Subject: Unmanned helicopter for our survey crews

Hello,

We run aerial survey and filming crews, and we want to build our own aircraft: an unmanned, electric, single-rotor helicopter. We need 60 a year for our teams and partners.

It carries 2.2 kg of changing instruments, which hang under the belly on four M4 screws on a 50 mm square. They are up to 80 mm deep and must stay off level ground, also in a hard landing. A camera of its own looks ahead and down, behind weather protection. Without payload it should fly for about a quarter of an hour on a charge. The drive battery must be 37 V nominal, to suit our test benches. Our ground stations use 2.4 GHz for control and 900 MHz for telemetry.

Two people carry it over rough fields, so keep it under 13 kg with batteries and without payload. It travels in a van rack 2.0 m long, 0.55 m wide and 0.55 m high, with the rotor still attached. Crews change batteries outdoors with one small hand tool at most.

Landings are not always gentle: it must take 2 m/s with the payload on and fly again. If the motor stops in the air, the rotor has to keep turning and the pilot must keep control. A passing shower must not end the day.

Cost matters in the ordinary way: this is a mid-priced working tool, not a showpiece. We are a small machine shop. We have no laminating room, and at this number we can't pay for moulds.

Could you propose a design?

Regards,
Head of flight operations

# The design

## What flight and landing ask

**Mass.** My piece-by-piece estimate is 12.8 kg with batteries, before leads, glue and paint. I therefore size landing gear and motor at the brief's limit: 13 + 2.2 = 15.2 kg.

**Hover.** A 1.8 m rotor sweeps 2.54 m². At 12.8 kg its ideal power is 126 N × 4.49 m/s = 565 W, and I allow 1,620 W from the battery. Power follows mass to the power 1.5, so the payload raises it to about 2,060 W.

**Touchdown.** 15.2 kg at 2 m/s carry 30.4 J. The skis stand 457 mm ahead of the rotor. The rear foot tilts onto its front edge, 403 mm behind it, which slides aft to 441 mm as the rocker swings. The rear therefore takes at most 457/860 = 0.53 of that, or 16.2 J.

## Choices that set the layout

| Choice | Alternative | Why it loses |
|---|---|---|
| 1.8 m rotor, blades folding on one bolt each | 1.4 m rotor | Power rises by 1.8/1.4 to 2,080 W: 12 minutes |
| One gear stage, 112:12 | Motor directly on the mast | It needs 9.3 times the torque; if motor mass follows torque, 0.65 kg becomes 6.1 kg |
| Tail driven by belt from the mast | Motor at the tail | Each 100 g there needs 535 g more at the packs, 205 mm ahead of the mast |
| Aluminium frame, thin skin | Load-bearing printed shell | Nylon is some 40 times less stiff, and gears and mast bearings need fixed centres |
| Sprung rocker at the rear | Bent sheet as the spring | At 240 MPa sheet stores at most σ²/6E = 0.14 J/cm³: 116 cm³, all of it at yield |

Two 3 mm side plates stand 64 mm apart, joined by blocks and 13 cross bars. The packs lie ahead of the mast and balance the boom. The hard point sits where the leaning mast axis meets the keel, so the payload moves the balance by only 2.2 × 18/15 = 3 mm.

## Turning both rotors

The motor turns at 1,400 × 112/12 = 13,070 rpm, against 450 × 37 = 16,650 unloaded. At 15.2 kg the mast needs 14.2 N m. A motor with a 25 mm stack is rated for 11 there; if torque follows the stack's length, 35 mm gives 11 × 35/25 = 15.4. Its steel pinion drives an acetal gear that runs dry. At 14.2 N m the tooth force is 14.2/0.056 = 254 N, over 14 mm of face. Tooth life needs a rig test.

A roller clutch in the gear's hub lets the mast run on when the motor stops. The belt's front pulley is bolted to the mast itself, above the clutch, so the tail runs on too. The belt gives 90/20 = 4.5, or 6,300 rpm.

At 1,400 rpm a 0.28 kg blade pulls 0.28 × 147² × 0.48 = 2.9 kN. Each grip has a thrust bearing for this. The 6 mm blade bolt sees 2,900/(2 × 28.3) = 51 MPa in double shear, on a plain shank.

| Axis | Needs | Has |
|---|---|---|
| Main rotor | 1,620 W/147 = 11.0 N m; 14.0 with payload, before losses | 15.4 N m rated, 18 peak |
| Swashplate, three servos | Blades as flat strips at 16°: 1 N m each, on 20 mm arms, so 99 N | 1.1 N m on 14 mm horns: 3 × 79 N rated |
| Tail pitch | About 25 N at 8°, 86 N at 35° | 79 N rated, 229 N peak: the controller must keep 35° brief |

## The boom between two beats

The rotor shakes the boom at 23 Hz, and at 47 Hz as each blade passes. A 40 × 38 mm carbon tube of 94 GPa, free over 785 mm, should bend at 32 to 39 Hz; 64 GPa would give 26 to 32 Hz, too near the first beat. This is an estimate, and a tap test on the first aircraft must confirm it. A stiffer tube would move towards 47 Hz. Belt and pushrod run inside the tube; three thin leads run under it.

The discs stand 1,096 − 900 − 170 = 26 mm apart in plan. On a boom 90 mm shorter they would overlap by 64 mm and meet at about 6.7° of aft flap, and a strike would throw blade pieces. What a drooping blade can still reach is the boom itself, at about 8° of aft flap. The controller therefore holds aft cyclic to 4°; there is no mechanical stop. How far gusts add to the flap must still be worked out.

## Landing on two skis and one foot

The rear foot is bolted to a rocker that swings 13° about an 8 mm pin. Two polyurethane springs of 208 N/mm, preloaded by 2 mm, are squeezed by 9.6 mm at the stop. They store 208 × (9.6² − 2²)/1,000 = 18.3 J, against 16.2. If the rotor no longer lifts, the weight adds 149 N × 0.53 × 0.032 m = 2.5 J over the foot's rise. That makes up to 18.7 J, more than they hold: the springs must become stiffer or the rocker's swing longer.

The support sheet is 4 mm thick, with bends of 12 mm radius. I estimate that 3 mm would just reach yield in a 2 m/s landing at 14 kg; 4 mm sees (3/4)² = 0.56 of that stress, and at most 0.61 at 15.2 kg if the rocker stays off its stop. It comes off with four bolts.

The front legs are nylon, thickening from 14 mm at the ski to 24 at the root. Each is bolted through metal sleeves to an aluminium beam. Together they must take the rest, at least 14.2 J; I have yet to work out their stress and give.

## What a shop without moulds can make

| Pieces | Material | Process and what it asks |
|---|---|---|
| Skin, boom shells, legs, formers | PA12 | Powder printing; 1.6 mm skin, split to fit the printer |
| Side plates, servo deck, panels | 6061-T6 | Laser; flat, threads tapped in jigs |
| Motor mount, mast block, clamps | 6061-T6 | Milling; paired bores in one set-up where centres matter |
| Hub, grips, swashplate rings, rocker | 7075-T6 | Turning and milling |
| Rear support | 6061-T6, 4 mm | Laser and brake; bolt holes drilled after bending |
| Main gear, pinion | Acetal, 42CrMo4 | Hobbing |
| Mast | Hardened shaft steel | Ground hollow bar, cross-drilled |
| Tail links, carrier | Phosphor bronze | Laser; milling |
| Nose dome | Clear resin | Printed and polished, with a flat glass window |

Blades, boom tube, motor, servos, bearings, belt and most electronics are bought; the flight board is our own.

## Power, control and radio

Two 18.5 V, 13 Ah packs in series give 37 V and 481 Wh. Hover draws 1,620/37 = 44 A, through a 100 A fuse and an arming plug on the right cheek.

Servos and flight board have their own 7.4 V pack, backed by the speed controller's 8 V output, so a stopped motor leaves the controls alive. The nylon skin lets the 900 MHz whips stay inside; the 2.4 GHz wire hangs under the boom.

## Building and reaching it

1. Screw the plates to the motor mount, pinion bridge and mast block on mandrels, then drill and ream the dowel holes through together. These five stay a marked set, so a spare must be reamed in place.
2. Build the drive on the first plate and add the boom. Loop the belt over the mast's free top before the mast block goes on.
3. Add the second plate, electronics, rocker and head, then skin, landing gear, packs and blades. The arming plug goes in last.

To change packs, pull the arming plug, undo the hood's two screws, unplug the packs, open the straps and lift them out by their tapes. The doors are held by magnets. With the mast drawn, gear and pulley come out through a side window.

## Check against the brief

The tests named here and above hold up the release.

| Target | Verdict |
|---|---|
| 60 a year, no moulds or laminating | No moulds or laminating: met by the processes above. 60 a year isn't shown: machine and printing hours must be added up |
| 2.2 kg on M4, 50 mm square | Fit met; lift not yet shown: before losses it takes 14.0 of the rated 15.4 N m at the estimated mass, and 14.2 at 15.2 kg. That rating is only scaled from a shorter motor, so motor and gear must be tested at that load |
| 80 mm under the payload | Met standing: 119 mm. About 102 at the rear stop, less the front legs' give: to be tested |
| Quarter of an hour | Open: 0.85 × 481/1,620 = 0.25 h at 12.8 kg has no margin, and the 1,620 W is an estimate. If hover draws more, blades or packs must change; 10 Ah packs would give about 13 minutes. With payload, the 13 Ah packs give about 12 minutes. Balance and flight time must be checked on the first aircraft |
| 37 V | Met: 2 × 18.5 V |
| Under 13 kg | To be weighed: 12.8 by estimate, which leaves only 0.2 kg for leads, glue and paint. Their mass must be worked out; any excess must come off skin or frame |
| Rack 2.0 × 0.55 × 0.55 m | Met, blades folded aft: 1.79 × 0.45 × 0.47 m |
| Batteries with one tool | Met: one hex key for the drive packs; the control pack stays in and is charged through its switch |
| 2 m/s landing | Not met for certain without rotor lift: up to 18.7 J at the rear against 18.3. Change springs or swing and work out the front legs, then test |
| Motor stop | Clutch and second supply provided; to be flown |
| Camera | View met: looks 26° down through the window. Weather protection to be tested: rain can come in through the mesh beside it |
| Shower | To be tested: lapped seams, and a rain collar with a 4 mm gap at the rotor neck. Slots in the deck or the nose's top would let rain onto avionics and camera, so there are none. Two weak spots remain: the open mesh in the nose's cheeks, which faces forward beside the camera, and the 3 × 16 mm nail slot at the hood's rear edge. The test must cover both; if water gets in, the mesh needs a baffle and the slot a cover, neither of which is in the model yet; cooling through the belly's vents must be tested |
| Both radio bands | To be tested for range |
| Mid price | Not costed: parts and labour must be priced before release |

design.py (build123d, millimetres) builds the pieces and their assembly, and ends with product, the parts list, where each made piece names the folder of its shop programs. Its other words: bodies: what moves as one, the first standing still; joins: how the copies of a body hold; joints: a tree, each at 0 in the pose drawn; stops: copies that meet at the end of a range; loops: pins that close a linkage; couples: gears, screws, belts and cables; springs: their two ends; cables: drawn only; order: each copy with the way it comes from, and how far; show: about six seconds of the product at work; yearly: how many are made in a year; spec: the ratings, loads, sizes and flows of such a product; drives: what moves each axis; tools: tool points with their payload; balances: it walks, flies, swims or balances; tolerances: datums, sizes and fits that matter, by piece. Part 1 of 5:

FILE: design.py
"""The nose points to -x, the tail rotor is on +y, the rotor's centre stands over the origin."""
import functools
import math

from build123d import *


# ---------------------------------------------------------------- axes
ROTOR_R, HUB_Z, MAST_TILT, AZIMUTH = 900, 444, 3, 32  # the mast leans forward; the rotor turns clockwise seen from above
TAIL_X, TAIL_Y, TAIL_Z, TAIL_R, TAIL_PHASE = 1096, 57, 254, 170, 6
SKI_X, SKI_Y, SKI_Z = -457, 190, 21

WALL, SEAM, LIP, BOND = 1.6, 0.3, 7, 0.15  # wall, half a seam's gap, reach of a lap, bond line
CORNERS = dict(  # corners of the right half; the left is its mirror
    N0=(-463, 0, 258), N1=(-461, 38, 248), N2=(-456, 62, 225), N3=(-451, 68, 200), N4=(-445, 56, 170), N5=(-441, 30, 151), N6=(-440, 0, 146), NC=(-451, 0, 200),  # nose ring
    T1=(-403, 0, 298), TD=(-394, 0, 293), T2=(-280, 0, 355), T3=(-160, 0, 409), T4=(-60, 0, 408), T5=(58, 0, 405), T6=(144, 0, 396), T7=(335, 0, 365), T8=(376, 0, 358),  # spine
    A1=(-401, 28, 292), AD=(-392, 28, 287), A2=(-280, 48, 347), A3=(-163, 55, 403), R1=(-70, 52, 398), R2=(58, 24, 402), R3=(144, 11, 395), R4=(335, 14, 364),  # roof edge
    B1=(-394, 55, 271), B2=(-226, 68, 298), B3=(-26, 73, 338), D=(115, 71, 371),  # foot of the cockpit
    V0=(-432, 76, 208), V1=(-430, 70, 163), C1=(-346, 82, 241), C2=(-110, 138, 283), C3=(41, 126, 324), C4=(124, 122, 349),  # valley
    S0=(-446, 95, 195), S1=(-411, 111, 214), S2=(-290, 173, 235), S3=(-115, 153, 272), S4=(53, 154, 318), S5=(135, 153, 346), S6=(232, 92, 358), S7=(376, 13, 357),  # shoulder
    K0=(-448, 98, 166), GB=(-261, 200, 167), G=(-228, 213, 194), K1=(-84, 223, 214), K2=(18, 221, 237), K3=(178, 203, 273), K4=(274, 140, 316), K5=(376, 38, 276), K6=(445, 15, 224), X0=(376, 0, 276),  # chine
    LO=(-160, 214, 166), L0=(-390, 58, 143), L1=(-145, 95, 131), L2=(36, 118, 119), L3=(299, 54, 153), M=(238, 129, 213),  # bilge
    W0=(-393, 0, 128), W1=(-145, 0, 126), W2=(36, 0, 119), W3=(303, 0, 147), W4=(445, 0, 224))  # keel
FACETS = [names.split() for names in (
    "N0 N1 N2 NC", "NC N2 N3 N4", "NC N4 N5 N6", "N0 T1 A1 N1", "N1 A1 B1 N2", "N2 B1 C1 V0", "N2 V0 N3", "N3 V0 V1 N4", "N4 V1 L0 N5", "N5 L0 W0 N6",  # nose
    "V0 C1 S2 S1", "V0 S1 S0", "V0 S0 K0 V1", "S0 S1 GB K0", "S1 S2 G GB", "C1 C2 S3 S2", "S2 S3 K1 G", "G K1 LO GB", "GB LO L1 L0", "K0 GB L0 V1",  # cheek
    "B1 C2 C1", "B1 B2 C2", "B2 B3 C3 C2", "B3 D C4 C3", "C2 C3 S4 S3", "C3 C4 S5 S4",  # shelf
    "A1 AD B1", "AD A2 B2 B1", "A2 A3 B2", "A3 R1 B3 B2", "R1 D B3", "T1 TD AD A1", "TD T2 A2 AD", "T2 T3 A3 A2", "T3 T4 R1 A3", "T4 T5 R2 R1", "T5 T6 R3 R2", "R1 R2 D", "R2 R3 D",  # cockpit
    "T6 T7 R4 R3", "R3 R4 D", "D R4 S6", "D S6 C4", "C4 S6 S5", "S6 R4 S7", "T7 T8 S7 R4",  # deck
    "S3 S4 K2 K1", "S4 S5 K2", "S5 K3 K2", "S5 S6 K4 K3", "S6 S7 K5 K4", "T8 X0 K5 S7", "X0 W4 K6 K5",  # flank and boom joint
    "K1 K2 L2 LO", "LO L2 L1", "L0 L1 W1 W0", "L1 L2 W2 W1", "L2 L3 W3 W2", "K2 K3 L2", "K3 M L3 L2", "K3 K4 K5 M", "M K5 K6 L3", "L3 K6 W4 W3")]  # belly
HOOD_SEAM = [(-386, 440), (-386, 287), (-271, 333), (-244, 329), (-142, 367), (-126, 387), (-78, 393), (-64, 404), (-64, 440)]  # seams in side view: x, z
NOSE_SEAM = [(-271, 333), (-230, 302), (-106, 288), (-110, 273), (-80, 212)]
BELLY_SEAM = [(-80, 212), (-155, 164), (-139, 128), (-139, 100)]
CHIN_SEAM, CHIN_TOP = [(-428, -5), (-428, 50), (-272, 170), (-130, 186), (-130, -5)], 172  # in plan: a bonded joint under the chine that suits the printer
DOOR_SEAM = [(16, 234), (50, 264), (58, 317), (46, 328), (-21, 336), (-19, 346), (10, 395), (10, 440)]
CHINE_SEAM = [(-80, 212), (16, 234), (86, 249), (178, 270), (274, 313), (374, 274), (460, 274)]
FLANK_LAMP = [CHINE_SEAM[1], CHINE_SEAM[2], DOOR_SEAM[1]]
BOOM_SEAM = [(376, 400), (376, 276), (457, 215)]
DECK_SEAM = [(148, -5), (148, 11), (119, 71), (127, 118), (230, 88), (331, 13), (331, -5)]  # in plan: x, y
BELLY_SPLIT = CHINE_SEAM[2][0]  # the belly comes in quarters that fit the printer, all screwed on as hatches
LAY = {  # turns by which the large pieces lie flat in the printer
    "nose": (-43, -26, 70), "door": (26, 65, 18), "rear": (-12, 9, 44), "belly front": (26, -5, 0), "belly rear": (50, -16, 17), "hood": (0, -20, 0), "leg": (18, -28, -8)}
DECK_NOTCH = (8, 180, 103.6)  # diameter and place in plan, on the deck's edge
DECK_RIBS, RIB_W, RIB_H = [((147, 19), (326, 13)), ((128, 73), (208, 87))], 3, 0.8
LENS_FLUTES = (38, 50, 62)
MAGNET_D, MAGNET_H, MAGNET_DEPTH = 10, 3, 5.2  # hatch catches
CATCHES = {  # hatch, what it sits on, the view that places it, its magnet, the root of the lug
    "hood rear": ("hood", "door", "side", (-160, 381), (-146, 346)),
    "door front": ("door", "nose", "side", (-72, 246), (-114, 236)), "door rear": ("door", "rear", "side", (28, 291), (74, 296)),
    "door top": ("door", "rear", "side", (-36, 364), (6, 360)), "deck front": ("deck", "rear", "plan", (146, 54), (112, 54)),
    "deck side": ("deck", "rear", "plan", (192, 76), (198, 106)), "belly front": ("belly", "nose", "side", (-88, 183), (-122, 203)),
    "belly rear": ("belly", "belly rear", "side", (66, 200), (104, 200)), "belly chine": ("belly rear", "rear", "side", (140, 244), (132, 282))}
HOOD_SCREW, HOOD_LUG_Z, HOOD_TONGUE = (-71, 14), (395, 401.5), (4, 24)  # the hood hooks under the nose and is screwed to the collar's lugs
HOOD_INSET, GROOVE = [(-380, -1), (-380, 22), (-280, 40), (-168, 47), (-168, -1)], (1, 0.4)  # the seam round its inset panel, in plan; width and depth
INSERT, LUG_T, BOSS_D = (4, 5), 3, 10  # heat-set M3: hole and length; under a screw's head; round either
COWL_SCREW = (136, 248)  # y, z: nose shells, chins and dome are one cowl, which is screwed to the front formers and slides off forward
COLLAR_BOSS, POST_TOP = (-2, 47, 383), (270, 40.5, 351)  # a rear shell is screwed to the rain collar under its door, and to the rear former under the deck
GRILLE_T, BEZEL_T, LAMP_BAR_T, MESH_PITCH = 1, 2, 3, (14, 7)
LAMP_BAR = [(14, 14), (24, 22), (60, 28), (88, 25), (102, 22), (180, 24), (190, 30), (216, 33), (232, 27), (222, 18), (202, 16), (184, 13), (114, 13), (104, 17), (84, 13)]  # on the grille's face
LAMP_WINDOWS = [(54, 20, 50), (146, 18, 56), (208, 24, 34)]
VENT = [(13, 9), (122, 9), (136, 13), (146, 28), (25, 26)]  # on the belly's rear face
DOME = [(0, 56, -56, 66), (20, 49, -42, 58), (40, 41, -26, 45), (55, 33, -10, 29), (63, 28, 8, 14), (66, 24, 17, 5)]  # ahead of the ring: depth, top, bottom, half width
DOME_WALL, DOME_RIBS, DOME_RIB_W = 2.2, [((-1, 20.5), (70, 20.5)), ((-1, 43), (56, 23))], 1.6  # ribs in side view: depth, height
GLASS, GLASS_RING, GLASS_LEDGE = (36, 2), (40, 8), 1.2  # the camera's flat window and the ring that holds it: diameter, depth
CAMERA_TILT, CAMERA_BODY, LENS_REACH, LENS_GAP, LENS_WAY = 26, (44, 46, 40), 94, 13, (68, 9)  # it looks down square through the window; its way through the nose ring: diameter, rise
BOOM_FLOOR, BOOM_FRONT, BOOM_SPLIT, COVER_X, COVER_Z = 224, 720, 810, (976, 1103), 280  # the front shell's end and the rear shells' start suit the printer; a sleeve lies between them
BOOM = [  # x, top, half width of the top, of the side, its height, half width of the floor, radii of top, side and floor
    (370, 359, 13, 39, 276, 15, 6, 30, 6), (700, 299, 15, 32, 262, 17, 10, 30, 12), (790, 299, 15, 32, 262, 17, 10, 30, 12), (835, 291, 16, 31, 258, 17, 14, 28, 15),
    (890, 286, 17, 31, 255, 17, 19, 26, 19), (1091, 285, 17.5, 32, 254.5, 17.5, 24, 24, 24)]
FIN = [(281, 1017, 1098, 10), (430, 1162, 1194, 4)]  # z, leading and trailing edge, thickness
COVER_SCREWS = [(987, 0), (1082, -13), (1082, 13)]
BOOM_SCREWS, BOOM_SEAT_Y = [(830, 280), (956, 278.5), (1113, TAIL_Z)], 5  # from the right; they hold the left half, which comes off
TAIL_LAMP_X, DECK_LAMP_Z, AERIAL_X, BOOM_WAY = 1059, 369, 568, BOOM_FLOOR + 6.5
CAP_R, NECK_R, NECK_Z, CAP_SPLIT, CAP_SCREW_Y, CAP_HOLE = 45, 30, 403, 430, 37, 27.6
COLLAR_R, COLLAR_Z, NECK_GAP = 38, (395, 410), 4  # the rain collar widens under the neck to clear the swashplate's driver; its gap suits two printed pieces
COLLAR_LEDGE, COLLAR_STRUT, COLLAR_NODE = 45, 8, (44, 397)  # it stands on the servo deck, which centres it on the mast
COLLAR_FOOT_R, COLLAR_FEET = (51, 61), {48: 7, 304: -7, 203: 200}  # radii of strut and screw; the angle of each foot, and of the ledge where its strut ends
COMPASS, COMPASS_AT = (20, 12, 4), (872, 0, 276.2)  # far from magnets, motor and power leads

# ---------------------------------------------------------------- frame
HALF, PLATE_T, KEEL_Z = 32, 3, 156
BAR, BAR_HOLE = 10, 18
LOW_BAR_Z = KEEL_Z + BAR / 2
TRAY_T, TRAY_Z = 1.5, KEEL_Z + BAR
PACK, PACK_X, STRAPS, STRAP_W, STRAP_T = (168, 60, 68), -205, (-70, 56), 20, 0.9
STOP_X, STOP_Z = PACK[0] / 2 + BAR / 2 + 0.5, TRAY_Z + TRAY_T + PACK[2]  # a bar ahead of the stack and the dock behind it catch both packs
PACK_END, PACK_LEADS, PACK_LEAD_Z = PACK_X + PACK[0] / 2, (3, 9), 54  # where the leads leave a pack
LEAD_ROOM, DOCK_RIB, DOCK_Z, DOCK_SOCKET = 24.5, (14, 18), (218, 264), (PACK_END + 15, 50)  # the leads rise between the dock's two ribs, in a shaft that is open above
PAYLOAD_X, PAYLOAD_SQUARE, PAYLOAD_PLATE, STANDOFF_H = 18, 50, (66, 64, 4), 30  # the hard point lies flush in the keel, on the mast's axis
BARS = dict(camera=(-404, 219), nose=(-352, LOW_BAR_Z), beam_front=(-246, LOW_BAR_Z), beam_rear=(-178, LOW_BAR_Z), tray=(-112, LOW_BAR_Z),
            belly=(60, LOW_BAR_Z), deck=(170, LOW_BAR_Z), box_front=(140, 279), box_rear=(212, 279),
            payload_front=(PAYLOAD_X - PAYLOAD_SQUARE / 2, LOW_BAR_Z), payload_rear=(PAYLOAD_X + PAYLOAD_SQUARE / 2, LOW_BAR_Z),
            stop_front=(PACK_X - STOP_X, STOP_Z), stop_rear=(PACK_X + STOP_X + LEAD_ROOM, STOP_Z))
BEAM_T, LEG_SCREWS, LEG_TOE, LEG_PAD = 5, [(-222, 116), (-182, 107)], (-237, 116), 22  # a leg's screws lie in line with its ski; it bears on its toe and pulls on the rear one
LEG_SLEEVE, LEG_SLEEVE_LENGTHS, LEG_WASHER = (5.3, 10), (30, 20), (5.3, 15, 1)  # bore, outside, length: the screws clamp metal only
LEG_SEATS = [(x, y, KEEL_Z - BEAM_T - length) for (x, y), length in zip(LEG_SCREWS, LEG_SLEEVE_LENGTHS)]
FORMER_X, FORMER_T, BULKHEAD_T = -200, 3, 9
BULKHEAD = [(HALF + PLATE_T, 184), (160, 188), (176, 218), (176, 290), (118, 282), (HALF + PLATE_T, 218)]  # y, z; the cowl's laps and lugs pass its tip
BULKHEAD_WINDOW = [(46, 194), (150, 197), (154, 222), (126, 238), (106, 250), (46, 212)]
FRONT_FOOT = [(FORMER_X, 166), (FORMER_X + 8, 208)]
REAR_FOOT, FOOT_RIM = [(POST_TOP[0] + 9, 226), (POST_TOP[0] - 9, 261)], 5
CONTROL_PACK, CONTROL_AT, RADIO_Y = (100, 34, 18), (115, -9), 20
ESC, ESC_AT = (76, 46, 24), (-136, 200)
ESC_HOLES = [(sx * 43, sz * 17) for sx in (-1, 1) for sz in (-1, 1)]
FUSE, PANEL_T, WELL = (68, 20, 22), 3, (30, 48, 96)  # a well in each front belly hatch lets a hand reach the switch panel: half length, from and to y
PANEL_Z, SOCKET, SOCKET_BACK, SOCKET_SCREW = KEEL_Z - PANEL_T, (22, 12), 13, 15
PAYLOAD_Z = PANEL_Z - STANDOFF_H - PAYLOAD_PLATE[2]
SOCKETS = dict(switch=(PAYLOAD_X, -72), payload=(PAYLOAD_X, 72))
XT90_HIGH, XT90_NOSE, XT90_BODY = 8, (19, 9, 8), 20  # the socket before its flange; the plug inside and outside it
ARMING_Z, ARMING_PAD, ARMING_RING = 243, (42, 19, 14), (11, 1.8)  # the arming plug stands out of the right cheek, with a ring for a finger
WHIP, WHIP_BASE, WHIP_AT = 83, (10, 8), (PAYLOAD_X - 24, 90)  # a quarter wave at 900 MHz on each side of the frame; the switch panel is their ground plane
COUPLING = (24, 8, 6)  # in the lead of each lamp on a panel that comes off
GUARD_R, GUARD_Z, GUARD_SCREW, EYE_X, EYE_Y = 62, (210, 257), (60, 250), 18, (44, 88)
BOX, BOX_WALL, BUFFER_H, BOARD, BOARD_HOLES, BOARD_Z = (104, 74, 42), 2, 10, (88, 56, 1.6), (50, 42), 8
LEAD_PITCH, NOTCH_HALF, OUTER_ROW, INNER_ROW, POWER_PLUG, SIGNAL_PLUG = 3.6, 24, 39, 31, 15, 7.3
PLUGS = {  # the board's keyed, latching sockets: x, y, height with the plug in
    "flank lamp left": (-OUTER_ROW, -21, SIGNAL_PLUG), "servo 3": (-OUTER_ROW, -11, POWER_PLUG), "servo 2": (-OUTER_ROW, 0, POWER_PLUG), "servo 1": (-OUTER_ROW, 11, POWER_PLUG),
    "flank lamp right": (-OUTER_ROW, 21, SIGNAL_PLUG), "throttle": (-INNER_ROW, -12, SIGNAL_PLUG), "head lamp left": (-INNER_ROW, -3, SIGNAL_PLUG),
    "camera": (-INNER_ROW, 5, SIGNAL_PLUG), "head lamp right": (-INNER_ROW, 13, SIGNAL_PLUG), "payload": (-13, 24.5, SIGNAL_PLUG), "supply": (-3, -24, POWER_PLUG),
    "second supply": (-14.6, -24.4, POWER_PLUG),
    "tail servo": (OUTER_ROW, -20, POWER_PLUG), "tail lamp": (OUTER_ROW, -10, SIGNAL_PLUG), "deck lamp": (OUTER_ROW, 0, SIGNAL_PLUG), "receiver": (OUTER_ROW, 10, SIGNAL_PLUG),
    "modem": (OUTER_ROW, 20, SIGNAL_PLUG), "attitude sensor": (INNER_ROW, -11, SIGNAL_PLUG), "satellite receiver": (INNER_ROW, 0, SIGNAL_PLUG), "compass": (INNER_ROW, 11, SIGNAL_PLUG)}
BOX_X, BOX_Z = (BARS["box_front"][0] + BARS["box_rear"][0]) / 2, BARS["box_front"][1] + BAR / 2 + BUFFER_H
BUFFERS = [(BARS[bar][0] - BOX_X, s * BAR_HOLE) for bar in ("box_front", "box_rear") for s in (-1, 1)]
LID_HOLES = [(x, s * (BOX[1] / 2 - 4)) for x in (-13, BOX[0] / 2 - 4) for s in (-1, 1)]  # all four lie under the deck
TUBE_D, TUBE_WALL, TUBE_X0, TUBE_X1, CLAMPS, CLAMP_T = 40, 1, 226, TAIL_X - 40, (240, 304), 14  # the tube's lay-up keeps the boom's bending in flight between once and twice a turn of the rotor
CLAMP_HOLES, CLAMP_SCREW_Y, CLAMP_SLIT, CLAMP_EAR = (-19, -11), 26, (8, 11.4), 18
DOWEL, DOWEL_DEPTH, DOWEL_TIGHT, DOWEL_SLIP = (3, 8), 6, 2.98, 3.02  # pressed into the blocks, a slip fit in the side plates; their holes are reamed through both at assembly

# ---------------------------------------------------------------- main drive: heights along the mast
MAST_D, MAST_BORE, MAST_Z0, MAST_Z1 = 15, 9, 185, 432
MODULE, GEAR_TEETH, PINION_TEETH, SHIFT, BACKLASH = 1, 112, 12, 0.4, 0.12
MOTOR_X = -MODULE * (GEAR_TEETH + PINION_TEETH) / 2
MOUNT_Z, MOUNT_T, MOUNT_SCREWS, MOUNT_DOWELS, MOTOR_PCD, MOTOR_SINK, MOTOR_PILOT, KEEPER_Y = 200, 10, (-84, -34, 16), (-74, 6), 30, 4.5, 18, 17.5
COLLAR_BOLT_Z, PULLEY_BOLT_Z, HUB_BOLT_Z, CROSS_R = 193, 259, 388, 13
GEAR_HUB_Z, GEAR_HUB_H, GEAR_Z, GEAR_T, GEAR_BORE, GEAR_PCD, CLUTCH, CLUTCH_Z = 211, 28.9, 217, 14, 32, 42, (15, 21, 16), 217.5
PINION_Z, BRIDGE_Z, BRIDGE_T, BRIDGE_DOWELS = 201, 233, 8, (-6.5, 6.5)
BELT_Z, BELT_W, BELT_PITCH, BELT_LAND, BELT_BACK, PULLEY_TEETH, TAIL_TEETH, BELT_Y = 248, 6, 3, 0.38, 0.8, 90, 20, 7.5  # HTD 3M
PULLEY_R, TAIL_PULLEY_R = (n * BELT_PITCH / (2 * math.pi) for n in (PULLEY_TEETH, TAIL_TEETH))
PULLEY_W, PULLEY_HUB_R, PULLEY_HUB_H, GROOVE_D, GROOVE_SINK, GROOVE_TIP = 8, 13.5, 14, 1.9, 0.33, 0.3
IDLER_R, IDLER_W, BELT_CORNER = 7, 9, (90, 10.2)  # where each run turns round its idler
IDLER_BLOCK, IDLER_BLOCK_AT, IDLER_BLOCK_SCREWS, IDLER_SEAT = (16, 12), (91.5, 0, 237.5), [(-4, -1.5), (4, -1.5)], 20
BLOCK_Z, BLOCK_T, BLOCK_SCREWS, BLOCK_DOWELS, TOWER_D, TOWER_Z = 270, 16, (-11.5, 11.5), (-17.5, 17.5), 35, 322
DECK_Z, DECK_T = BLOCK_Z + BLOCK_T, 3
DECK_HOLES = [(x, y) for x in (-7, 7) for y in (-24, 24)]
B6902, B6806, B6802, B6800, B688, B686, B623, MR105 = (15, 28, 7), (30, 42, 7), (15, 24, 5), (10, 19, 5), (8, 16, 5), (6, 13, 5), (3, 10, 4), (5, 10, 4)
SPHERICAL = (15, 26, 12, 9)  # ISO 12240-1, series E: bore, outside, width of ball and of race

# ---------------------------------------------------------------- swashplate and head
SWASH_Z, SWASH_R, TURNING_R, TURNING_Z, SERVO_ANGLES = 358, 37, 24.5, 10, (0, 120, 240)
STANDOFF, BALL_D, BALL_COLLAR, SHANK, ENGAGE = 6.5, 6, 3.5, 14, 6  # ball link
HORN, HORN_TOP, BRACKET_T, BRACKET_H, BRACKET_SCREWS = 14, 18.5, 6, 26, (-42, 22)
SERVO_Z, SERVO_R = DECK_Z + DECK_T + BRACKET_H / 2, SWASH_R + STANDOFF + HORN_TOP
SERVO_CASE, SERVO_AX, SERVO_EARS = (40.4, 20, 10, 26.7), 10.1, [(x, y) for x in (-34.85, 14.65) for y in (-5, 5)]  # standard servo: length, width, above and below its ears
POST_T, POST_SCREWS = 8, (-62, -50)
HUB_HALF, HUB_SIDE, STEM_D, STEM_FLAT, HUB_Z0, HUB_SLIT, DAMPER = 14, 12, 24, 10.5, 381, (2.4, 36), (10, 15, 10)
GRIP_X0, GRIP_X1, GRIP_D, GRIP_FLAT, ARM_T, ARM, BLADE_BOLT = 15, 79, 25, 11.5, 6, 20, 67
ROOT_T, BOLT_D = B688[1], 6  # the root is as thick as the grip's bore, so that both cheeks are solid and lie on it
GRIP_WEB, SPINDLE_STEP, SPINDLE_HALF, FORK_X = 30, 28.5, 45.5, 47
PITCH_BALL = (GRIP_X0 - STANDOFF, -ARM)
PITCH_ANGLE = math.degrees(math.atan2(PITCH_BALL[1], PITCH_BALL[0]))
DRIVER_T = 5
CHORD, NOSE_Y, DROOP, INCIDENCE = 66, -17, 75, 4

# ---------------------------------------------------------------- tail
TAIL_GRIP_X0, TAIL_GRIP_X1, TAIL_GRIP_D, TAIL_FLAT, TAIL_BOLT, TAIL_ROOT_T, TAIL_CHORD = 8, 51, 16, 7, 43, 5, 36
TAIL_SLOT, TAIL_BOLT_D = MR105[1], 4  # a spacer on each side of the root fills the fork
TAIL_ARM, TAIL_ARM_T, TAIL_WEB, JOURNAL_X, TAIL_FORK_X, SPIDER_Z, TAIL_LINK_T = 11, 4, 15.5, 24, 33, 22, 2
SHAFT_Y0, SHAFT_Y1, TAIL_BEARINGS, CARRIER_Y = -2, TAIL_Y + 8, (-2, 17), -11
CRANK_AT, CRANK_T, CRANK_PIN, CRANK_BALL, CRANK_THROAT = (-20, -15.5, -12.5), 4, (20, 4.5), (0, 14), 6
TAIL_SERVO_AT, PUSHROD_D, CARRIER_T, CARRIER_HALF = (185, 249), 6, 6, 8.3
GUIDES, GUIDE_L, GUIDE_BORE = (484, 779), 12, 7.2  # they part the pushrod in three spans

# ---------------------------------------------------------------- landing gear
SKI_T, SKI_W, SKI_TAIL, SKI_FLAT, SKI_CURL, SKI_BEND, SKI_CORNERS, DIMPLE = 2.5, 34, 72, 34, 42, 58, (14, 9), (4.5, 2)
EYE_R, EYE_W, CHEEK_T, SHOE_T, SHOE_SCREW_X, RAIL_AT, SKI_ROCK = 12, 13, 3.5, 3.5, 14, (17, 10), 15
RAIL_HOLE, PIN_HOLE = 5.97, 1.98  # reamed tight for their dowel pins
LEG_ROOT, LEG_T = ((-244, 114, 144), (-165, 112, 138)), (14, 24)
LEG_SLOT = [(106, 5.5), (234, 9.5), (211, 19.5), (106, 8.5)]  # in the leg's plane, from its eye
SUPPORT_T, SUPPORT_R, FOOT_X, FOOT_LENGTH, FOOT_HALF, TOE = 4, 12, 403, 59, 33, 7
SUPPORT_KNEE, SUPPORT_HEEL, SUPPORT_BOLTS, SUPPORT_HOLE = (-218, -112), (-56, 121), [(16, 63), (94, 10)], 5.3
ROCKER_AT, ROCKER_SWING = (283, 183), 13  # the rear support is bolted to a sprung rocker, hinged where the flanges swing away from the belly
AXLE, AXLE_HOLE, AXLE_SCREW_Y, AXLE_RIM = (8, 90), 8.02, 40.5, 11  # an ISO 2338 pin, set fast in the rocker
AXLE_BUSH, AXLE_PLAY = (10, 5.5, 15, 1), 0.15  # flanged composite bush in each side plate: outside, length, flange and its thickness; end play
TONGUE_X, TONGUE_Z, CHEEK_X, ROCKER_ARM_Z = (19, 45), (-2, 8), (-10, 30), (-20, -6)  # from the axle; the tongue lies level under the side plates at the end of its swing
ROCKER_ARM = [(-31, 54), (-104, 97), (-97, 109)]  # in plan, from the axle: its waist and the corners of its tip
SUPPORT_BOSS, SUPPORT_PLAY = (14, 20), 2  # diameter and length; the bosses move in the belly's slots
SPRING, SPRING_AT, SPRING_SLOT = (8.5, 20, 32), (32, 18), (12, 9, 1.5)  # ISO 10069-1: bore, outside, free length; from the axle; its bolt's slot: length, width, shift aft
SPRING_BOLT, SPRING_BOLT_THREAD, SPRING_BOLT_NECK, SPRING_BOLT_HEAD = (8, 40), (6, 11), (4.6, 2.6), (13, 5.5)  # ISO 7379 shoulder screw: diameters and lengths
SPRING_FITTED = SPRING_BOLT[1] - (TONGUE_Z[1] - TONGUE_Z[0])
SPRING_SEAT, SEAT_SCREWS = (20, 10), (-5, 5)  # a flat bar between the side plates

MAST = Pos(0, 0, HUB_Z) * Rot(0, -MAST_TILT, 0) * Pos(0, 0, -HUB_Z)
HEAD = MAST * Rot(0, 0, AZIMUTH)
TAIL = Pos(TAIL_X, 0, TAIL_Z)
ROCKER = Pos(ROCKER_AT[0], 0, ROCKER_AT[1]) * Rot(0, ROCKER_SWING, 0)
SEAT_AT = ROCKER * Pos(SPRING_AT[0], 0, TONGUE_Z[1] + SPRING_FITTED + SPRING_SEAT[1] / 2)
TAIL_HEAD = Pos(TAIL_X, TAIL_Y, TAIL_Z) * Rot(0, -TAIL_PHASE, 0) * Location(Plane((0, 0, 0), x_dir=(0, 0, 1), z_dir=(0, 1, 0)))
CAMERA = Pos(BARS["camera"][0], 0, BARS["camera"][1]) * Rot(0, -CAMERA_TILT, 0) * Pos(0, 0, BAR / 2)
GLASS_AT = CAMERA * Pos(-LENS_REACH - LENS_GAP, 0, CAMERA_BODY[2] / 2) * Rot(0, -90, 0)
ON_END = (Align.CENTER, Align.CENTER, Align.MIN)
LEAD_IN, TIGHT, CUP_TIGHT, BOND_PLAY = 0.4, 0.01, 0.04, 0.04  # chamfer of a seat; under size for a bearing and for the drawn cup; over size for a bonded ring
PITCH = {2: 0.4, 2.5: 0.45, 3: 0.5, 4: 0.7, 5: 0.8, 6: 1}
CORE = {2: 1.6, 2.5: 2.05, 3: 2.5, 4: 3.3, 5: 4.2, 6: 5}
X, Y, Z = Vector(1, 0, 0), Vector(0, 1, 0), Vector(0, 0, 1)


# ================================================================ drawing aids
def spot(frame, *xyz):
    return (frame * Pos(*xyz)).position


def way(frame, *xyz):
    return spot(frame, *xyz) - frame.position


def facing(origin, z_dir, x_dir=None):
    return Location(Plane(origin, x_dir=x_dir, z_dir=z_dir))


def polar(r, degrees):
    return r * math.cos(math.radians(degrees)), r * math.sin(math.radians(degrees))


def post(d, start, end, mode=Mode.ADD):
    """A round bar, or a hole, from one point to another."""
    start, end = Vector(start), Vector(end)
    with Locations(facing(start, end - start)):
        Cylinder(d / 2, (end - start).length, align=ON_END, mode=mode)


def hole(d, start, end):
    post(d, start, end, Mode.SUBTRACT)


def slab(xs, ys, zs, mode=Mode.ADD):
    """A block between two values on each axis."""
    with Locations(tuple(sum(v) / 2 for v in (xs, ys, zs))):
        Box(*(abs(b - a) for a, b in (xs, ys, zs)), mode=mode)


def tapped(holes):
    """Tapped holes (mouth, direction, thread, its depth, drilled depth)."""
    for mouth, along, d, depth, drilled in holes:
        mouth, along = Vector(mouth), Vector(along)
        hole(d, mouth - along * 0.5, mouth + along * depth)
        if drilled > depth:
            hole(CORE[d], mouth, mouth + along * drilled)


def insert_hole(place):
    """For a heat-set insert, flush with a place's face, with room for its screw's tip."""
    hole(INSERT[0], spot(place, 0, 0, 0.5), spot(place, 0, 0, -INSERT[1] - 2))


def lead_in(d, mouth, outward, size=LEAD_IN):
    """The chamfer at a hole's mouth."""
    with Locations(facing(mouth, outward)):
        Cone(d / 2 - 2 * size, d / 2 + size, 3 * size, align=(Align.CENTER, Align.CENTER, Align.MAX), mode=Mode.SUBTRACT)


def bearing_seat(d, mouth, outward, depth):
    """A bearing's seat, with its lead-in."""
    hole(d, mouth, Vector(mouth) - outward * depth)
    lead_in(d, mouth, outward)


def broken(profile, size=0.3):
    """A turned section (r, z), counter-clockwise, with its square outer edges chamfered."""
    out = []
    for a, b, c in zip(profile[-1:] + profile[:-1], profile, profile[1:] + profile[:1]):
        u, v = Vector(b) - Vector(a), Vector(c) - Vector(b)
        if b[0] > 0 and u.cross(v).Z > 0.99 * u.length * v.length and min(u.length, v.length) > 2.5 * size:
            out += [tuple(Vector(b) - u.normalized() * size)[:2], tuple(Vector(b) + v.normalized() * size)[:2]]
        else:
            out.append(b)
    return out


def turned(profile, mode=Mode.ADD):
    with BuildSketch(Plane.XZ) as section:
        Polygon(*profile, align=None)
    revolve(section.sketch, Axis.Z, mode=mode)


def ring(inner, outer, z0, z1):
    return [(inner / 2, z0), (outer / 2, z0), (outer / 2, z1), (inner / 2, z1)]


def rounded(points, radii):
    """A polygon's face with each corner rounded by its radius."""
    points = [Vector(p) for p in points]
    radii = radii if isinstance(radii, (list, tuple)) else [radii] * len(points)
    corners = []
    for a, b, c, r in zip(points[-1:] + points[:-1], points, points[1:] + points[:1], radii):
        u, v = (a - b).normalized(), (c - b).normalized()
        half = math.radians(u.get_angle(v)) / 2
        corners.append((b + u * (r / math.tan(half)), b + (u + v).normalized() * (r / math.sin(half) - r), b + v * (r / math.tan(half))) if r else (b, None, b))
    edges = []
    for (start, middle, end), following in zip(corners, corners[1:] + corners[:1]):
        edges += ([Edge.make_three_point_arc(start, middle, end)] if middle is not None else []) + [Edge.make_line(end, following[0])]
    return Face(Wire(edges))


def beside(line, distance, closed=False):
    """A line of points moved to its left, with mitred corners."""
    points = [Vector(p) for p in line]
    normals = [Z.cross(b - a).normalized() for a, b in zip(points, points[1:] + points[:1])]
    pairs = zip(normals[-1:] + normals[:-1], normals) if closed else zip(normals[:1] + normals[:-1], normals[:-1] + normals[-2:-1])
    return [tuple(p + (m + n) * (distance / (1 + m.dot(n))))[:2] for p, (m, n) in zip(points, pairs)]


def inset(polygon, distance):
    area = sum(a[0] * b[1] - a[1] * b[0] for a, b in zip(polygon, polygon[1:] + polygon[:1]))
    return beside(polygon, math.copysign(1, area) * distance, closed=True)


def side_prism(polygon, y0=-300, y1=300):
    return Solid.extrude(Face(Wire.make_polygon([(x, y0, z) for x, z in polygon])), (0, y1 - y0, 0))


def plan_prism(polygon, z0=335, z1=450):
    return Solid.extrude(Face(Wire.make_polygon([(x, y, z0) for x, y in polygon])), (0, 0, z1 - z0))


def end_prism(polygon, x0, x1):
    return Solid.extrude(Face(Wire.make_polygon([(x0, y, z) for y, z in polygon])), (x1 - x0, 0, 0))


def left(piece):
    with BuildPart() as mirrored:
        add(piece.mirror(Plane.XZ))
    return mirrored.part


# ================================================================ skin
def face_plane(a, b, c):
    """The plane of three corners: from the first, along the second, the third above."""
    a, b, c = (Vector(CORNERS[k]) for k in (a, b, c))
    return Plane(a, x_dir=b - a, z_dir=(b - a).cross(c - a))


GRILLE_FACE, VENT_FACE, BILGE_FACE, RING_FACE = face_plane("K0", "GB", "S2"), face_plane("K3", "K4", "K5"), face_plane("L2", "L3", "K3"), face_plane("N6", "N0", "N3")
FLAT = {"S0": GRILLE_FACE, "S1": GRILLE_FACE, "G": GRILLE_FACE, "N1": RING_FACE, "N2": RING_FACE, "N4": RING_FACE, "N5": RING_FACE, "NC": RING_FACE}
POINTS = {k: Vector(p) - (FLAT[k].z_dir * (Vector(p) - FLAT[k].origin).dot(FLAT[k].z_dir) if k in FLAT else Vector()) for k, p in CORNERS.items()}
POINTS = {k: Vector(p.X, p.Y * bool(CORNERS[k][1]), p.Z) for k, p in POINTS.items()}
POINTS["M"] = Vector(CORNERS["M"]) - VENT_FACE.z_dir * (Vector(CORNERS["M"]) - VENT_FACE.origin).dot(VENT_FACE.z_dir)
GRILLE = [tuple(GRILLE_FACE.to_local_coords(POINTS[k]))[:2] for k in ("K0", "GB", "G", "S2", "S1", "S0")]
DOME_PLANE = Plane((POINTS["N0"] + POINTS["N6"]) / 2, x_dir=Y, z_dir=(POINTS["N0"] - POINTS["N6"]).cross(Y))


@functools.cache
def mitre(name):
    """The step outward from a corner that moves each of its facets by 1 at least."""
    normals = []
    for facet in (f for f in FACETS if name in f):
        p = [POINTS[k] for k in facet]
        normals.append((p[2] - p[0]).cross(p[-1] - p[1]).normalized())
    step = Vector()
    for _ in range(200):
        worst = min(normals, key=step.dot)
        step += worst * (0.2 * max(1 - step.dot(worst), 0))
        step = Vector(step.X, step.Y * bool(CORNERS[name][1]), step.Z)
    return step


def facets(depth):
    """The right half's faces, so far under the outside, and their edge on the centre plane."""
    points = {k: p - mitre(k) * depth for k, p in POINTS.items()}
    faces = []
    for facet in FACETS:
        p = [points[k] for k in facet]
        flat = len(p) == 3 or abs((p[1] - p[0]).cross(p[2] - p[0]).normalized().dot(p[3] - p[0])) < 1e-7
        faces.append(Face(Wire.make_polygon(p)) if flat else Face.make_bezier_surface([[p[0], p[1]], [p[3], p[2]]]))
    return faces, Wire.make_polygon([points[k] for k in "N0 T1 TD T2 T3 T4 T5 T6 T7 T8 X0 W4 W3 W2 W1 W0 N6 NC".split()])


@functools.cache
def hull(depth):
    faces, rim = facets(depth)
    return Solid(Shell([*faces, Face(rim)]))


@functools.cache
def layer(outer, inner):
    (outside, rim), (inside, inner_rim) = facets(outer), facets(inner)
    return Solid(Shell([*outside, *inside, Face(rim, [inner_rim])]))


def on_skin(view, u, v):
    """The point of the outside and its normal, seen from the right side or from above."""
    ray = Axis((u, 400, v), -Y) if view == "side" else Axis((u, v, 600), -Z)
    return min(hull(0).find_intersection_points(ray), key=lambda hit: (hit[0] - ray.position).length)


def lap(line, side, prism=side_prism, trim=(12, 12)):
    """A lip along a seam, from the panel on that side of it (1 left) under its neighbour."""
    line = [Vector(p) for p in line]
    line[0] += (line[1] - line[0]).normalized() * trim[0]
    line[-1] += (line[-2] - line[-1]).normalized() * trim[1]
    line = [tuple(p)[:2] for p in line]
    add(layer(WALL + BOND, 2 * WALL) & prism(beside(line, side * 5) + beside(line, -side * LIP)[::-1]))
    add(layer(WALL / 2, 1.6 * WALL) & prism(beside(line, side * 5.5) + beside(line, side * 0.8)[::-1]))


def keel(region):
    """The flange by which two halves are bonded."""
    add(layer(WALL / 2, 5) & side_prism(inset(region, LIP + 3), 0, WALL))


def pillar(d, start, end):
    """A boss that grows from the inside of the skin."""
    add(Solid.make_cylinder(d / 2, (Vector(end) - Vector(start)).length, Plane(start, z_dir=Vector(end) - Vector(start))) & hull(WALL / 2))


@functools.cache
def catch(name):
    """Where two magnets meet, z outward and x to the lug's root, and how far off that root lies."""
    _, _, view, magnet, root = CATCHES[name]
    point, normal = on_skin(view, *magnet)
    run = on_skin(view, *root)[0] - point
    run -= normal * run.dot(normal)
    return facing(point - normal * MAGNET_DEPTH, normal, run), run.length


def catches(panel):
    for name, (hatch, seat, *_) in CATCHES.items():
        place, reach = catch(name) if panel in (hatch, seat) else (None, 0)
        if panel == hatch:
            pillar(MAGNET_D + 3, spot(place, 0, 0, 0), spot(place, 0, 0, 12))
            hole(MAGNET_D + 0.1, spot(place, 0, 0, -1), spot(place, 0, 0, MAGNET_H))
        if panel == seat:
            add(place * Solid.extrude(rounded([(-7, -7, -5), (reach + 7, -7, -5), (reach + 7, 7, -5), (-7, 7, -5)], 6), (0, 0, 5)) & hull(WALL / 2))
            if hull(0).is_inside(spot(place, reach, 0, -5)):  # at the chine the lug runs straight into the skin
                pillar(10, spot(place, reach, 0, -2), spot(place, reach, 0, 16))
            hole(MAGNET_D + 0.1, spot(place, 0, 0, -MAGNET_H), spot(place, 0, 0, 1))


def belly_boss(bar):
    x = BARS[bar][0]
    pillar(11, (x, BAR_HOLE, KEEL_Z), (x, BAR_HOLE, 110))
    hole(3.4, (x, BAR_HOLE, KEEL_Z + 1), (x, BAR_HOLE, 110))
    hole(6.6, (x, BAR_HOLE, KEEL_Z - 3), (x, BAR_HOLE, 110))


def window(plane, polygon):
    add(Solid.extrude(plane.offset(-4) * Face(Wire.make_polygon(polygon)), plane.z_dir * 8), mode=Mode.SUBTRACT)


def lying(panel, side=1):
    """Turns a panel from the way it lies in the printer to its place."""
    a, b, c = LAY[panel]
    return Rot(side * a, b, side * c)


def laid(shape, panel):
    with BuildPart() as piece:
        add(lying(panel).inverse() * shape)
    return piece.part


def collar_hole():
    hole(2 * (COLLAR_R + SEAM), spot(MAST, 0, 0, 385), spot(MAST, 0, 0, 430))


@functools.cache
def arming_place():
    """The flange of the arming socket, whose mouth lies just inside the cowl."""
    point, normal = on_skin("side", FORMER_X, ARMING_Z)
    return facing(point - normal * (WALL + 1 + XT90_HIGH), normal, X - normal * normal.X)


COWL_LUG, COLLAR_SEAT, POST_SEAT = facing((FORMER_X - BULKHEAD_T / 2, *COWL_SCREW), X), facing(COLLAR_BOSS, Y), facing(POST_TOP, Z)


def chin_prism(polygon):
    return plan_prism(polygon, 100, CHIN_TOP)


NOSE = [(-500, 440), *HOOD_SEAM[:2], *NOSE_SEAM, *BELLY_SEAM[1:], (-500, 100)]
DOOR = [*NOSE_SEAM, *DOOR_SEAM, *HOOD_SEAM[:2:-1]]
REAR = [*DOOR_SEAM[:0:-1], *CHINE_SEAM[2:], (460, 440)]
BELLY_FRONT = [*BELLY_SEAM[:0:-1], *CHINE_SEAM[:3], (BELLY_SPLIT, 100)]
BELLY_REAR = [(BELLY_SPLIT, 100), *CHINE_SEAM[2:], (460, 100)]


@functools.cache
def nose_shell():
    with BuildPart() as shell:
        add(layer(0, WALL) & side_prism(inset(NOSE, SEAM)))
        add(chin_prism(inset(CHIN_SEAM, -BOND)), mode=Mode.SUBTRACT)
        keel([(-480, 250), (-376, 250), (-376, 320), (-480, 320)])
        lap(CHIN_SEAM[1:4], 1, chin_prism, (20, 46))
        lap(NOSE_SEAM, -1, trim=(14, 16))
        lap(BELLY_SEAM[:2], -1, trim=(14, 4))
        lap(HOOD_SEAM[1:3], -1, trim=(80, 12))
        catches("nose")
        window(GRILLE_FACE, inset(GRILLE, 5))
        hole(LENS_WAY[0], *[spot(Location(DOME_PLANE), 0, -LENS_WAY[1], z) for z in (-8, 2)])
        x, y, z = COWL_LUG.position
        add(Solid.make_box(BOSS_D, BOSS_D, 40, Plane((x - BOSS_D, y - BOSS_D / 2, z - BOSS_D / 2))) & hull(WALL / 2))
        insert_hole(COWL_LUG)
    return shell.part


def make_nose_shell_right():
    with BuildPart() as shell:
        add(nose_shell())
        add(arming_place() * Solid.extrude(plug_outline(1), (0, 0, 2 * XT90_HIGH)), mode=Mode.SUBTRACT)  # for the arming plug
    return laid(shell.part, "nose")


@functools.cache
def make_chin_right():
    with BuildPart() as shell:
        add(layer(0, WALL) & side_prism(inset(NOSE, SEAM)) & chin_prism(CHIN_SEAM))
        keel([(CHIN_SEAM[0][0], 100), (CHIN_SEAM[0][0], BELLY_SEAM[1][1]), *BELLY_SEAM[1:]])
        lap(BELLY_SEAM[1:3], -1, trim=(12, 4))
        belly_boss("nose")
        hole(7, (BARS["camera"][0], BAR_HOLE, 110), (BARS["camera"][0], BAR_HOLE, 150))  # drain
        for x, y in [LEG_TOE, *LEG_SCREWS]:  # the leg is bolted through these to its beam
            pillar(LEG_PAD, (x, y, KEEL_Z - BEAM_T), (x, y, 120))
        for x, y in LEG_SCREWS:
            hole(LEG_SLEEVE[1] + 0.2, (x, y, KEEL_Z), (x, y, 120))
    return shell.part


@functools.cache
def make_door_right():
    with BuildPart() as door:
        add(layer(0, WALL) & side_prism(inset(DOOR, SEAM), SEAM))
        lap(HOOD_SEAM[3:5], -1, trim=(4, 44))
        catches("door")
        collar_hole()
    return laid(door.part, "door")

@functools.cache
def make_rear_shell_right():
    with BuildPart() as shell:
        add(layer(0, WALL) & side_prism(inset(REAR, SEAM)))
        keel([(42, 380), (156, 380), (156, 440), (42, 440)])
        keel([(326, 280), (400, 280), (400, 440), (326, 440)])
        add(plan_prism(inset(DECK_SEAM, -SEAM)), mode=Mode.SUBTRACT)
        lap(DOOR_SEAM[1:3], -1, trim=(4, 8))
        lap(DOOR_SEAM[5:7], -1, trim=(2, 20))
        lap(DECK_SEAM[1:3], 1, plan_prism, (4, 6))
        lap(DECK_SEAM[3:6], 1, plan_prism, (6, 14))
        lap(CHINE_SEAM[2:6], 1, trim=(12, 22))
        catches("rear")
        add(COLLAR_SEAT * Solid.make_cylinder(BOSS_D / 2 + 1, 30) & hull(WALL + BOND + 0.1))
        x, y, z = POST_TOP
        for start, depth in ((y - BOSS_D / 2, WALL + 2 * BOND), (y + 25, WALL / 2)):  # an arm under the deck
            add(Solid.make_box(BOSS_D, 60, 30, Plane((x - BOSS_D / 2, start, z))) & hull(depth))
        for seat in (COLLAR_SEAT, POST_SEAT):
            hole(3.4, spot(seat, 0, 0, -1), spot(seat, 0, 0, LUG_T))
            hole(6.2, spot(seat, 0, 0, LUG_T), spot(seat, 0, 0, 20))
        collar_hole()
        hole(TUBE_D + 5, (360, 0, TAIL_Z), (400, 0, TAIL_Z))
        hole(5, (334.5, 0, 350), (334.5, 0, 380))  # for the deck lamp's lead
    return laid(shell.part, "rear")


@functools.cache
def make_belly_front_right():
    with BuildPart() as shell:
        add(layer(0, WALL) & side_prism(inset(BELLY_FRONT, SEAM)))
        keel(BELLY_FRONT)
        slab((-76, -14), (-1, 3), (125.5, 140), Mode.SUBTRACT)  # keeps the flange clear of the motor's bell
        lap(CHINE_SEAM[:3], -1, trim=(12, 18))
        catches("belly")
        belly_boss("tray")
        belly_boss("belly")
        hole(15, spot(flank_lamp(), 0, 0, -2), spot(flank_lamp(), 0, 0, 4))  # notch in the lip for the lamp
        half, y0, y1 = WELL
        add(Solid.extrude(Pos(PAYLOAD_X, 0, 110) * oblong(-half - WALL, half + WALL, y0 - WALL, y1 + WALL, 6 + WALL), (0, 0, PANEL_Z - 110.5)) & hull(WALL / 2))
        extrude(Pos(PAYLOAD_X, 0, 110) * oblong(-half, half, y0, y1, 6), PANEL_Z - 110, dir=Z, mode=Mode.SUBTRACT)
        x, y = PAYLOAD_PLATE[0] / 2 + 1, PAYLOAD_PLATE[1] / 2 + 1  # the gap round the hard point drains the belly
        extrude(Pos(PAYLOAD_X, 0, 110) * oblong(-x, x, -y, y, 5), 20, dir=Z, mode=Mode.SUBTRACT)
    return laid(shell.part, "belly front")


@functools.cache
def make_belly_rear_right():
    """A hatch over tail servo, boom clamps and rocker; it comes off after the rear support."""
    with BuildPart() as shell:
        add(layer(0, WALL) & side_prism(inset(BELLY_REAR, SEAM)))
        keel(BELLY_REAR)
        lap([(BELLY_SPLIT, 100), CHINE_SEAM[2]], -1, trim=(0, 16))
        catches("belly rear")
        belly_boss("deck")
        window(VENT_FACE, inset(VENT, 2))
        hole(TUBE_D + 5, (360, 0, TAIL_Z), (460, 0, TAIL_Z))
        hole(7, (400, 0, BOOM_WAY), (460, 0, BOOM_WAY))
        for place in support_bolts():
            swung = ROCKER * Rot(0, -ROCKER_SWING, 0) * ROCKER.inverse() * place
            start, end = (Vector(Axis(boss).intersect(BILGE_FACE)) for boss in (place, swung))
            with BuildSketch(Plane((start + end) / 2, x_dir=end - start, z_dir=BILGE_FACE.z_dir)):  # the way of the rocker's boss, behind the support's flange
                SlotCenterToCenter((end - start).length, SUPPORT_BOSS[0] + 2 * SUPPORT_PLAY)
            extrude(amount=2 * WALL, both=True, mode=Mode.SUBTRACT)
    return laid(shell.part, "belly rear")


def make_nose_shell_left():
    return left(laid(nose_shell(), "nose"))


def make_chin_left():
    return left(make_chin_right())


def make_door_left():
    return left(make_door_right())


def make_rear_shell_left():
    return left(make_rear_shell_right())


def make_belly_front_left():
    return left(make_belly_front_right())


def make_belly_rear_left():
    return left(make_belly_rear_right())


def make_hood():
    with BuildPart() as hood:
        add(layer(0, WALL) & side_prism(inset(HOOD_SEAM, SEAM)))
        lap([(HOOD_SEAM[0][0], y) for y in HOOD_TONGUE], -1, lambda outline: plan_prism(outline, 270, 320), (0, 0))
        catches("hood")
        add(layer(-1, GROOVE[1]) & plan_prism(beside(HOOD_INSET, GROOVE[0] / 2) + beside(HOOD_INSET, -GROOVE[0] / 2)[::-1], 270), mode=Mode.SUBTRACT)
        x, y = HOOD_SCREW
        pillar(10, (x, y, HOOD_LUG_Z[1]), (x, y, 420))
        hole(3.4, (x, y, HOOD_LUG_Z[0]), (x, y, 420))
        hole(6.2, (x, y, HOOD_LUG_Z[1] + 1.5), (x, y, 420))
        slab((HOOD_SEAM[-1][0] - 3, HOOD_SEAM[-1][0]), (-1, 8), (400, 420), Mode.SUBTRACT)  # nail slot; with the hood off, the doors are lifted by their edges
        mirror(about=Plane.XZ)
    return laid(hood.part, "hood")


COLLAR_TAPS = [polar(COLLAR_FOOT_R[1], a) for a in COLLAR_FEET]
HOOD_SEATS = [Pos(HOOD_SCREW[0], s * HOOD_SCREW[1], HOOD_LUG_Z[1]) for s in (-1, 1)]


def make_rain_collar():
    """A ring round the cap's neck, on struts; doors and rear shells lie on its ledge, and hood and rear shells are screwed to it."""
    (z0, z1), bore, wide, floor = COLLAR_Z, NECK_R + NECK_GAP, COLLAR_R - WALL, DECK_Z + DECK_T
    x, y, z = COLLAR_BOSS
    with BuildPart() as collar:
        post(2 * COLLAR_LEDGE, spot(MAST, 0, 0, z0), spot(MAST, 0, 0, z1))
        post(BOSS_D, (x, COLLAR_R - 1, z), COLLAR_BOSS)
        slab((x - BOSS_D / 2, x + BOSS_D / 2), (COLLAR_R - 1, y - 2), (z, z0 + 2))
        add(hull(WALL + 2 * BOND), mode=Mode.INTERSECT)
        slab((HOOD_SCREW[0] - BOSS_D / 2, -bore), (HOOD_SCREW[1] - BOSS_D / 2, HOOD_SCREW[1] + BOSS_D / 2), HOOD_LUG_Z)
        mirror(about=Plane.XZ)
        for a, node in COLLAR_FEET.items():
            base = spot(MAST, *polar(COLLAR_FOOT_R[0], a), floor + LUG_T)
            with BuildSketch(Plane(MAST * Pos(0, 0, floor))):
                SlotCenterPoint(polar(sum(COLLAR_FOOT_R) / 2, a), polar(COLLAR_FOOT_R[1], a), BOSS_D + 1)
            extrude(amount=LUG_T + 2)
            post(COLLAR_STRUT, base, spot(MAST, *polar(COLLAR_NODE[0] - 3 * (node > 90), node), COLLAR_NODE[1]))
            if base.X > 0:  # a second strut to the boss for the rear shell
                post(COLLAR_STRUT, base, (x, math.copysign(y - COLLAR_STRUT / 2 - 1, base.Y), z - 3))
        hole(2 * wide, spot(MAST, 0, 0, z - 20), spot(MAST, 0, 0, z1))
        section = [(wide, z0), (COLLAR_R, z0), (COLLAR_R, z1), (bore, z1), (bore, NECK_Z + 2.5), (wide, NECK_Z)]
        add(MAST * Solid.revolve(rounded([(r, 0, h) for r, h in section], [0, 0, 1.8, 1.8, 0, 0]), 360, Axis.Z))
        for u, v in COLLAR_TAPS:
            hole(3.4, spot(MAST, u, v, floor - 1), spot(MAST, u, v, floor + LUG_T))
            hole(6.2, spot(MAST, u, v, floor + LUG_T), spot(MAST, u, v, floor + 10))
        for seat in [*HOOD_SEATS, *[flipped(COLLAR_SEAT, s) for s in SIDES]]:
            insert_hole(seat)
    return collar.part


def make_deck():
    with BuildPart() as deck:
        add(layer(0, WALL) & plan_prism(inset(DECK_SEAM, SEAM)))
        catches("deck")
        for rib in DECK_RIBS:
            add(layer(-RIB_H, WALL / 2) & plan_prism(beside(rib, RIB_W / 2) + beside(rib, -RIB_W / 2)[::-1]))
        hole(DECK_NOTCH[0], (*DECK_NOTCH[1:], 330), (*DECK_NOTCH[1:], 400))  # a fingernail lifts the deck here; the rear shell's lip closes it below
        mirror(about=Plane.XZ)
    return deck.part


@functools.cache
def flank_lamp():
    point, normal = on_skin("side", 52, 253)
    return facing(point - normal * (WALL + 1), -normal, normal.cross(Z))


@functools.cache
def make_flank_lens_right():
    with BuildPart() as lens:
        add(layer(-1, WALL) & side_prism(inset(FLANK_LAMP, SEAM + 0.1)))
        for x in LENS_FLUTES:
            add(layer(-2, -0.3) & side_prism([(x - 6, 230), (x - 4, 230), (x + 6, 270), (x + 4, 270)]), mode=Mode.SUBTRACT)
        post(12, spot(flank_lamp(), 0, 0, -2), flank_lamp().position)  # pad for the lamp
    return lens.part


def make_flank_lens_left():
    return left(make_flank_lens_right())


def dome_body(depth):
    """The dome so far under its outside, measured square to it."""
    sections = []
    for k, (z, top, bottom, half) in enumerate(DOME):
        before, after = DOME[max(k - 1, 0)], DOME[min(k + 1, len(DOME) - 1)]
        slope = math.atan2(before[3] - after[3], after[0] - before[0])
        across, along = depth * math.cos(slope), depth * math.sin(slope) * bool(k) + max(depth, 0) * (k == 0)
        sections.append(Wire.make_ellipse(half - across, (top - bottom) / 2 - across, Plane((0, -(top + bottom) / 2, z - along))))
    return Solid.make_loft(sections)


def make_dome():
    seat = Location(DOME_PLANE).inverse() * GLASS_AT
    with BuildPart() as dome:
        add(dome_body(0))
        for rib in DOME_RIBS:
            add(dome_body(-RIB_H) & end_prism([(-up, depth) for depth, up in beside(rib, DOME_RIB_W / 2) + beside(rib, -DOME_RIB_W / 2)[::-1]], -100, 100))
        add(dome_body(DOME_WALL), mode=Mode.SUBTRACT)
        hole(2 * GLASS_RING[0], seat.position, spot(seat, 0, 0, 20))
        post(GLASS_RING[0], seat.position, spot(seat, 0, 0, -GLASS_RING[1]))
        hole(GLASS[0] + 0.2, spot(seat, 0, 0, 1), spot(seat, 0, 0, -GLASS[1]))
        hole(GLASS[0] - 2 * GLASS_LEDGE, seat.position, spot(seat, 0, 0, -LENS_GAP))
    return dome.part


def flat_piece(outline, radius, thickness, cutouts=()):
    with BuildPart() as piece:
        with BuildSketch():
            add(rounded(outline, radius))
            if cutouts:
                add(list(cutouts), mode=Mode.SUBTRACT)
        extrude(amount=thickness)
    return piece.part


def diamonds(polygon, pitch, web):
    """The holes of a mesh that lie wholly inside a convex outline."""
    edges = [(Vector(a), Vector(b)) for a, b in zip(polygon, polygon[1:] + polygon[:1])]
    shrink = 1 - web * math.hypot(*pitch) / (pitch[0] * pitch[1])
    centres = [((i + j % 2 / 2) * pitch[0], j * pitch[1] / 2) for i in range(40) for j in range(24)]
    holes = [[(x + sx * shrink * pitch[0] / 2, y + sy * shrink * pitch[1] / 2) for sx, sy in ((1, 0), (0, 1), (-1, 0), (0, -1))] for x, y in centres]
    return [h for h in holes if all((b - a).cross(Vector(p) - a).Z > 0 for p in h for a, b in edges)]


def make_grille():
    lamps = [rounded([(x - w / 2, y - 3), (x + w / 2, y - 3), (x + w / 2, y + 3), (x - w / 2, y + 3)], 2) for x, y, w in LAMP_WINDOWS]
    holes = [h for h in diamonds(inset(GRILLE, 6.8), MESH_PITCH, 1.2) if not any(abs(h[1][0] - x) < w / 2 + 8 and abs(h[0][1] - y) < 7.5 for x, y, w in LAMP_WINDOWS)]
    return flat_piece(inset(GRILLE, 5.3), 1, GRILLE_T, lamps + [Face(Wire.make_polygon(h)) for h in holes])


def make_grille_bezel():
    opening = inset(GRILLE, 6.8)
    opening[0], opening[-1] = (opening[0][0] + 4, opening[0][1]), (opening[-1][0] + 4, opening[-1][1] + 1)
    return flat_piece(inset(GRILLE, 1.5), 3, BEZEL_T, [rounded(opening, 2)])


def make_lamp_bar():
    return flat_piece(LAMP_BAR, 3, LAMP_BAR_T)


def make_vent_mesh():
    return flat_piece(inset(VENT, 2.2), 2, GRILLE_T, [Face(Wire.make_polygon(h)) for h in diamonds(inset(VENT, 3.4), (7, 5), 1)])


def make_vent_rim():
    return flat_piece(inset(VENT, 0.5), 4, GRILLE_T, [rounded(inset(VENT, 3.2), 2)])


def on_face(plane, outward, side, low, thickness):
    """Places a flat piece on a face of the skin, from low above it; the left one is the same piece turned over."""
    flip = lambda v: Vector(v.X, side * v.Y, v.Z)
    out, normal = flip(plane.z_dir * outward), flip(plane.x_dir).cross(flip(plane.y_dir))
    return facing(flip(plane.origin) + out * (low + thickness * (normal.dot(out) < 0)), normal, flip(plane.x_dir))


def make_deck_lens():
    with BuildPart() as lens:
        add(side_prism([(331.3, 360), (341, 360), (341, 367.5), (339, 370.5), (331.3, 371.5)], 0, 15))
        add(hull(-0.1), mode=Mode.SUBTRACT)
        mirror(about=Plane.XZ)
        slab((331, 338), (-8, 8), (355, DECK_LAMP_Z), Mode.SUBTRACT)  # room for the lamp
        slab((339.5, 342), (-1, 1), (355, 375), Mode.SUBTRACT)  # parts its two windows
    return lens.part


def make_tail_lens():
    with BuildPart() as lens:
        with BuildSketch(Plane.XY.offset(-14)):
            SlotOverall(28, 12)
        extrude(amount=14)
        fillet(lens.edges().group_by(Axis.Z)[0], 2.5)
        with BuildSketch():
            SlotOverall(24, 9)
        extrude(amount=-9, mode=Mode.SUBTRACT)
    return lens.part


# ================================================================ boom and fin
def boom_section(row, wall):
    x, top, top_half, side, waist, floor_half, *radii = row
    points = [(0, BOOM_FLOOR + wall), (floor_half - 0.6 * wall, BOOM_FLOOR + wall), (side - 1.1 * wall, waist), (top_half - 0.65 * wall, top - wall), (0, top - wall)]
    return rounded([(x, y, z) for y, z in points], [0, radii[2] - wall, radii[1] - wall, radii[0] - wall, 0])


@functools.cache
def boom_body(wall):
    """The boom's right half, so far under its outside."""
    with BuildPart() as boom:
        add(Solid.make_loft([boom_section(row, wall).outer_wire() for row in BOOM], ruled=True))
        revolve(boom_section(BOOM[-1], wall), Axis((BOOM[-1][0], 0, 0), -Z), 90)
    return boom.part


def boom_rib(x0, x1):
    """A saddle that is bonded to the boom tube, with a way for cables under it."""
    add(boom_body(WALL / 2) & Solid.make_box(x1 - x0, 60, 200, Plane((x0, 0, 200))))
    hole(TUBE_D + 0.3, (x0 - 1, 0, TAIL_Z), (x1 + 1, 0, TAIL_Z))
    hole(7, (x0 - 1, 0, BOOM_WAY), (x1 + 1, 0, BOOM_WAY))


def make_boom_front():
    with BuildPart() as boom:
        add(boom_body(0))
        add(boom_body(WALL), mode=Mode.SUBTRACT)
        add(side_prism([*beside(BOOM_SEAM, SEAM), (BOOM_FRONT, 200), (BOOM_FRONT, 400)]), mode=Mode.INTERSECT)
        boom_rib(470, 474)
        boom_rib(BOOM_FRONT - 4, BOOM_FRONT)
        mirror(about=Plane.XZ)
        hole(20, (468, 0, 298), (476, 0, 298))
        hole(5.1, (AERIAL_X, 0, BOOM_FLOOR - 1), (AERIAL_X, 0, BOOM_FLOOR + 3))
    return boom.part
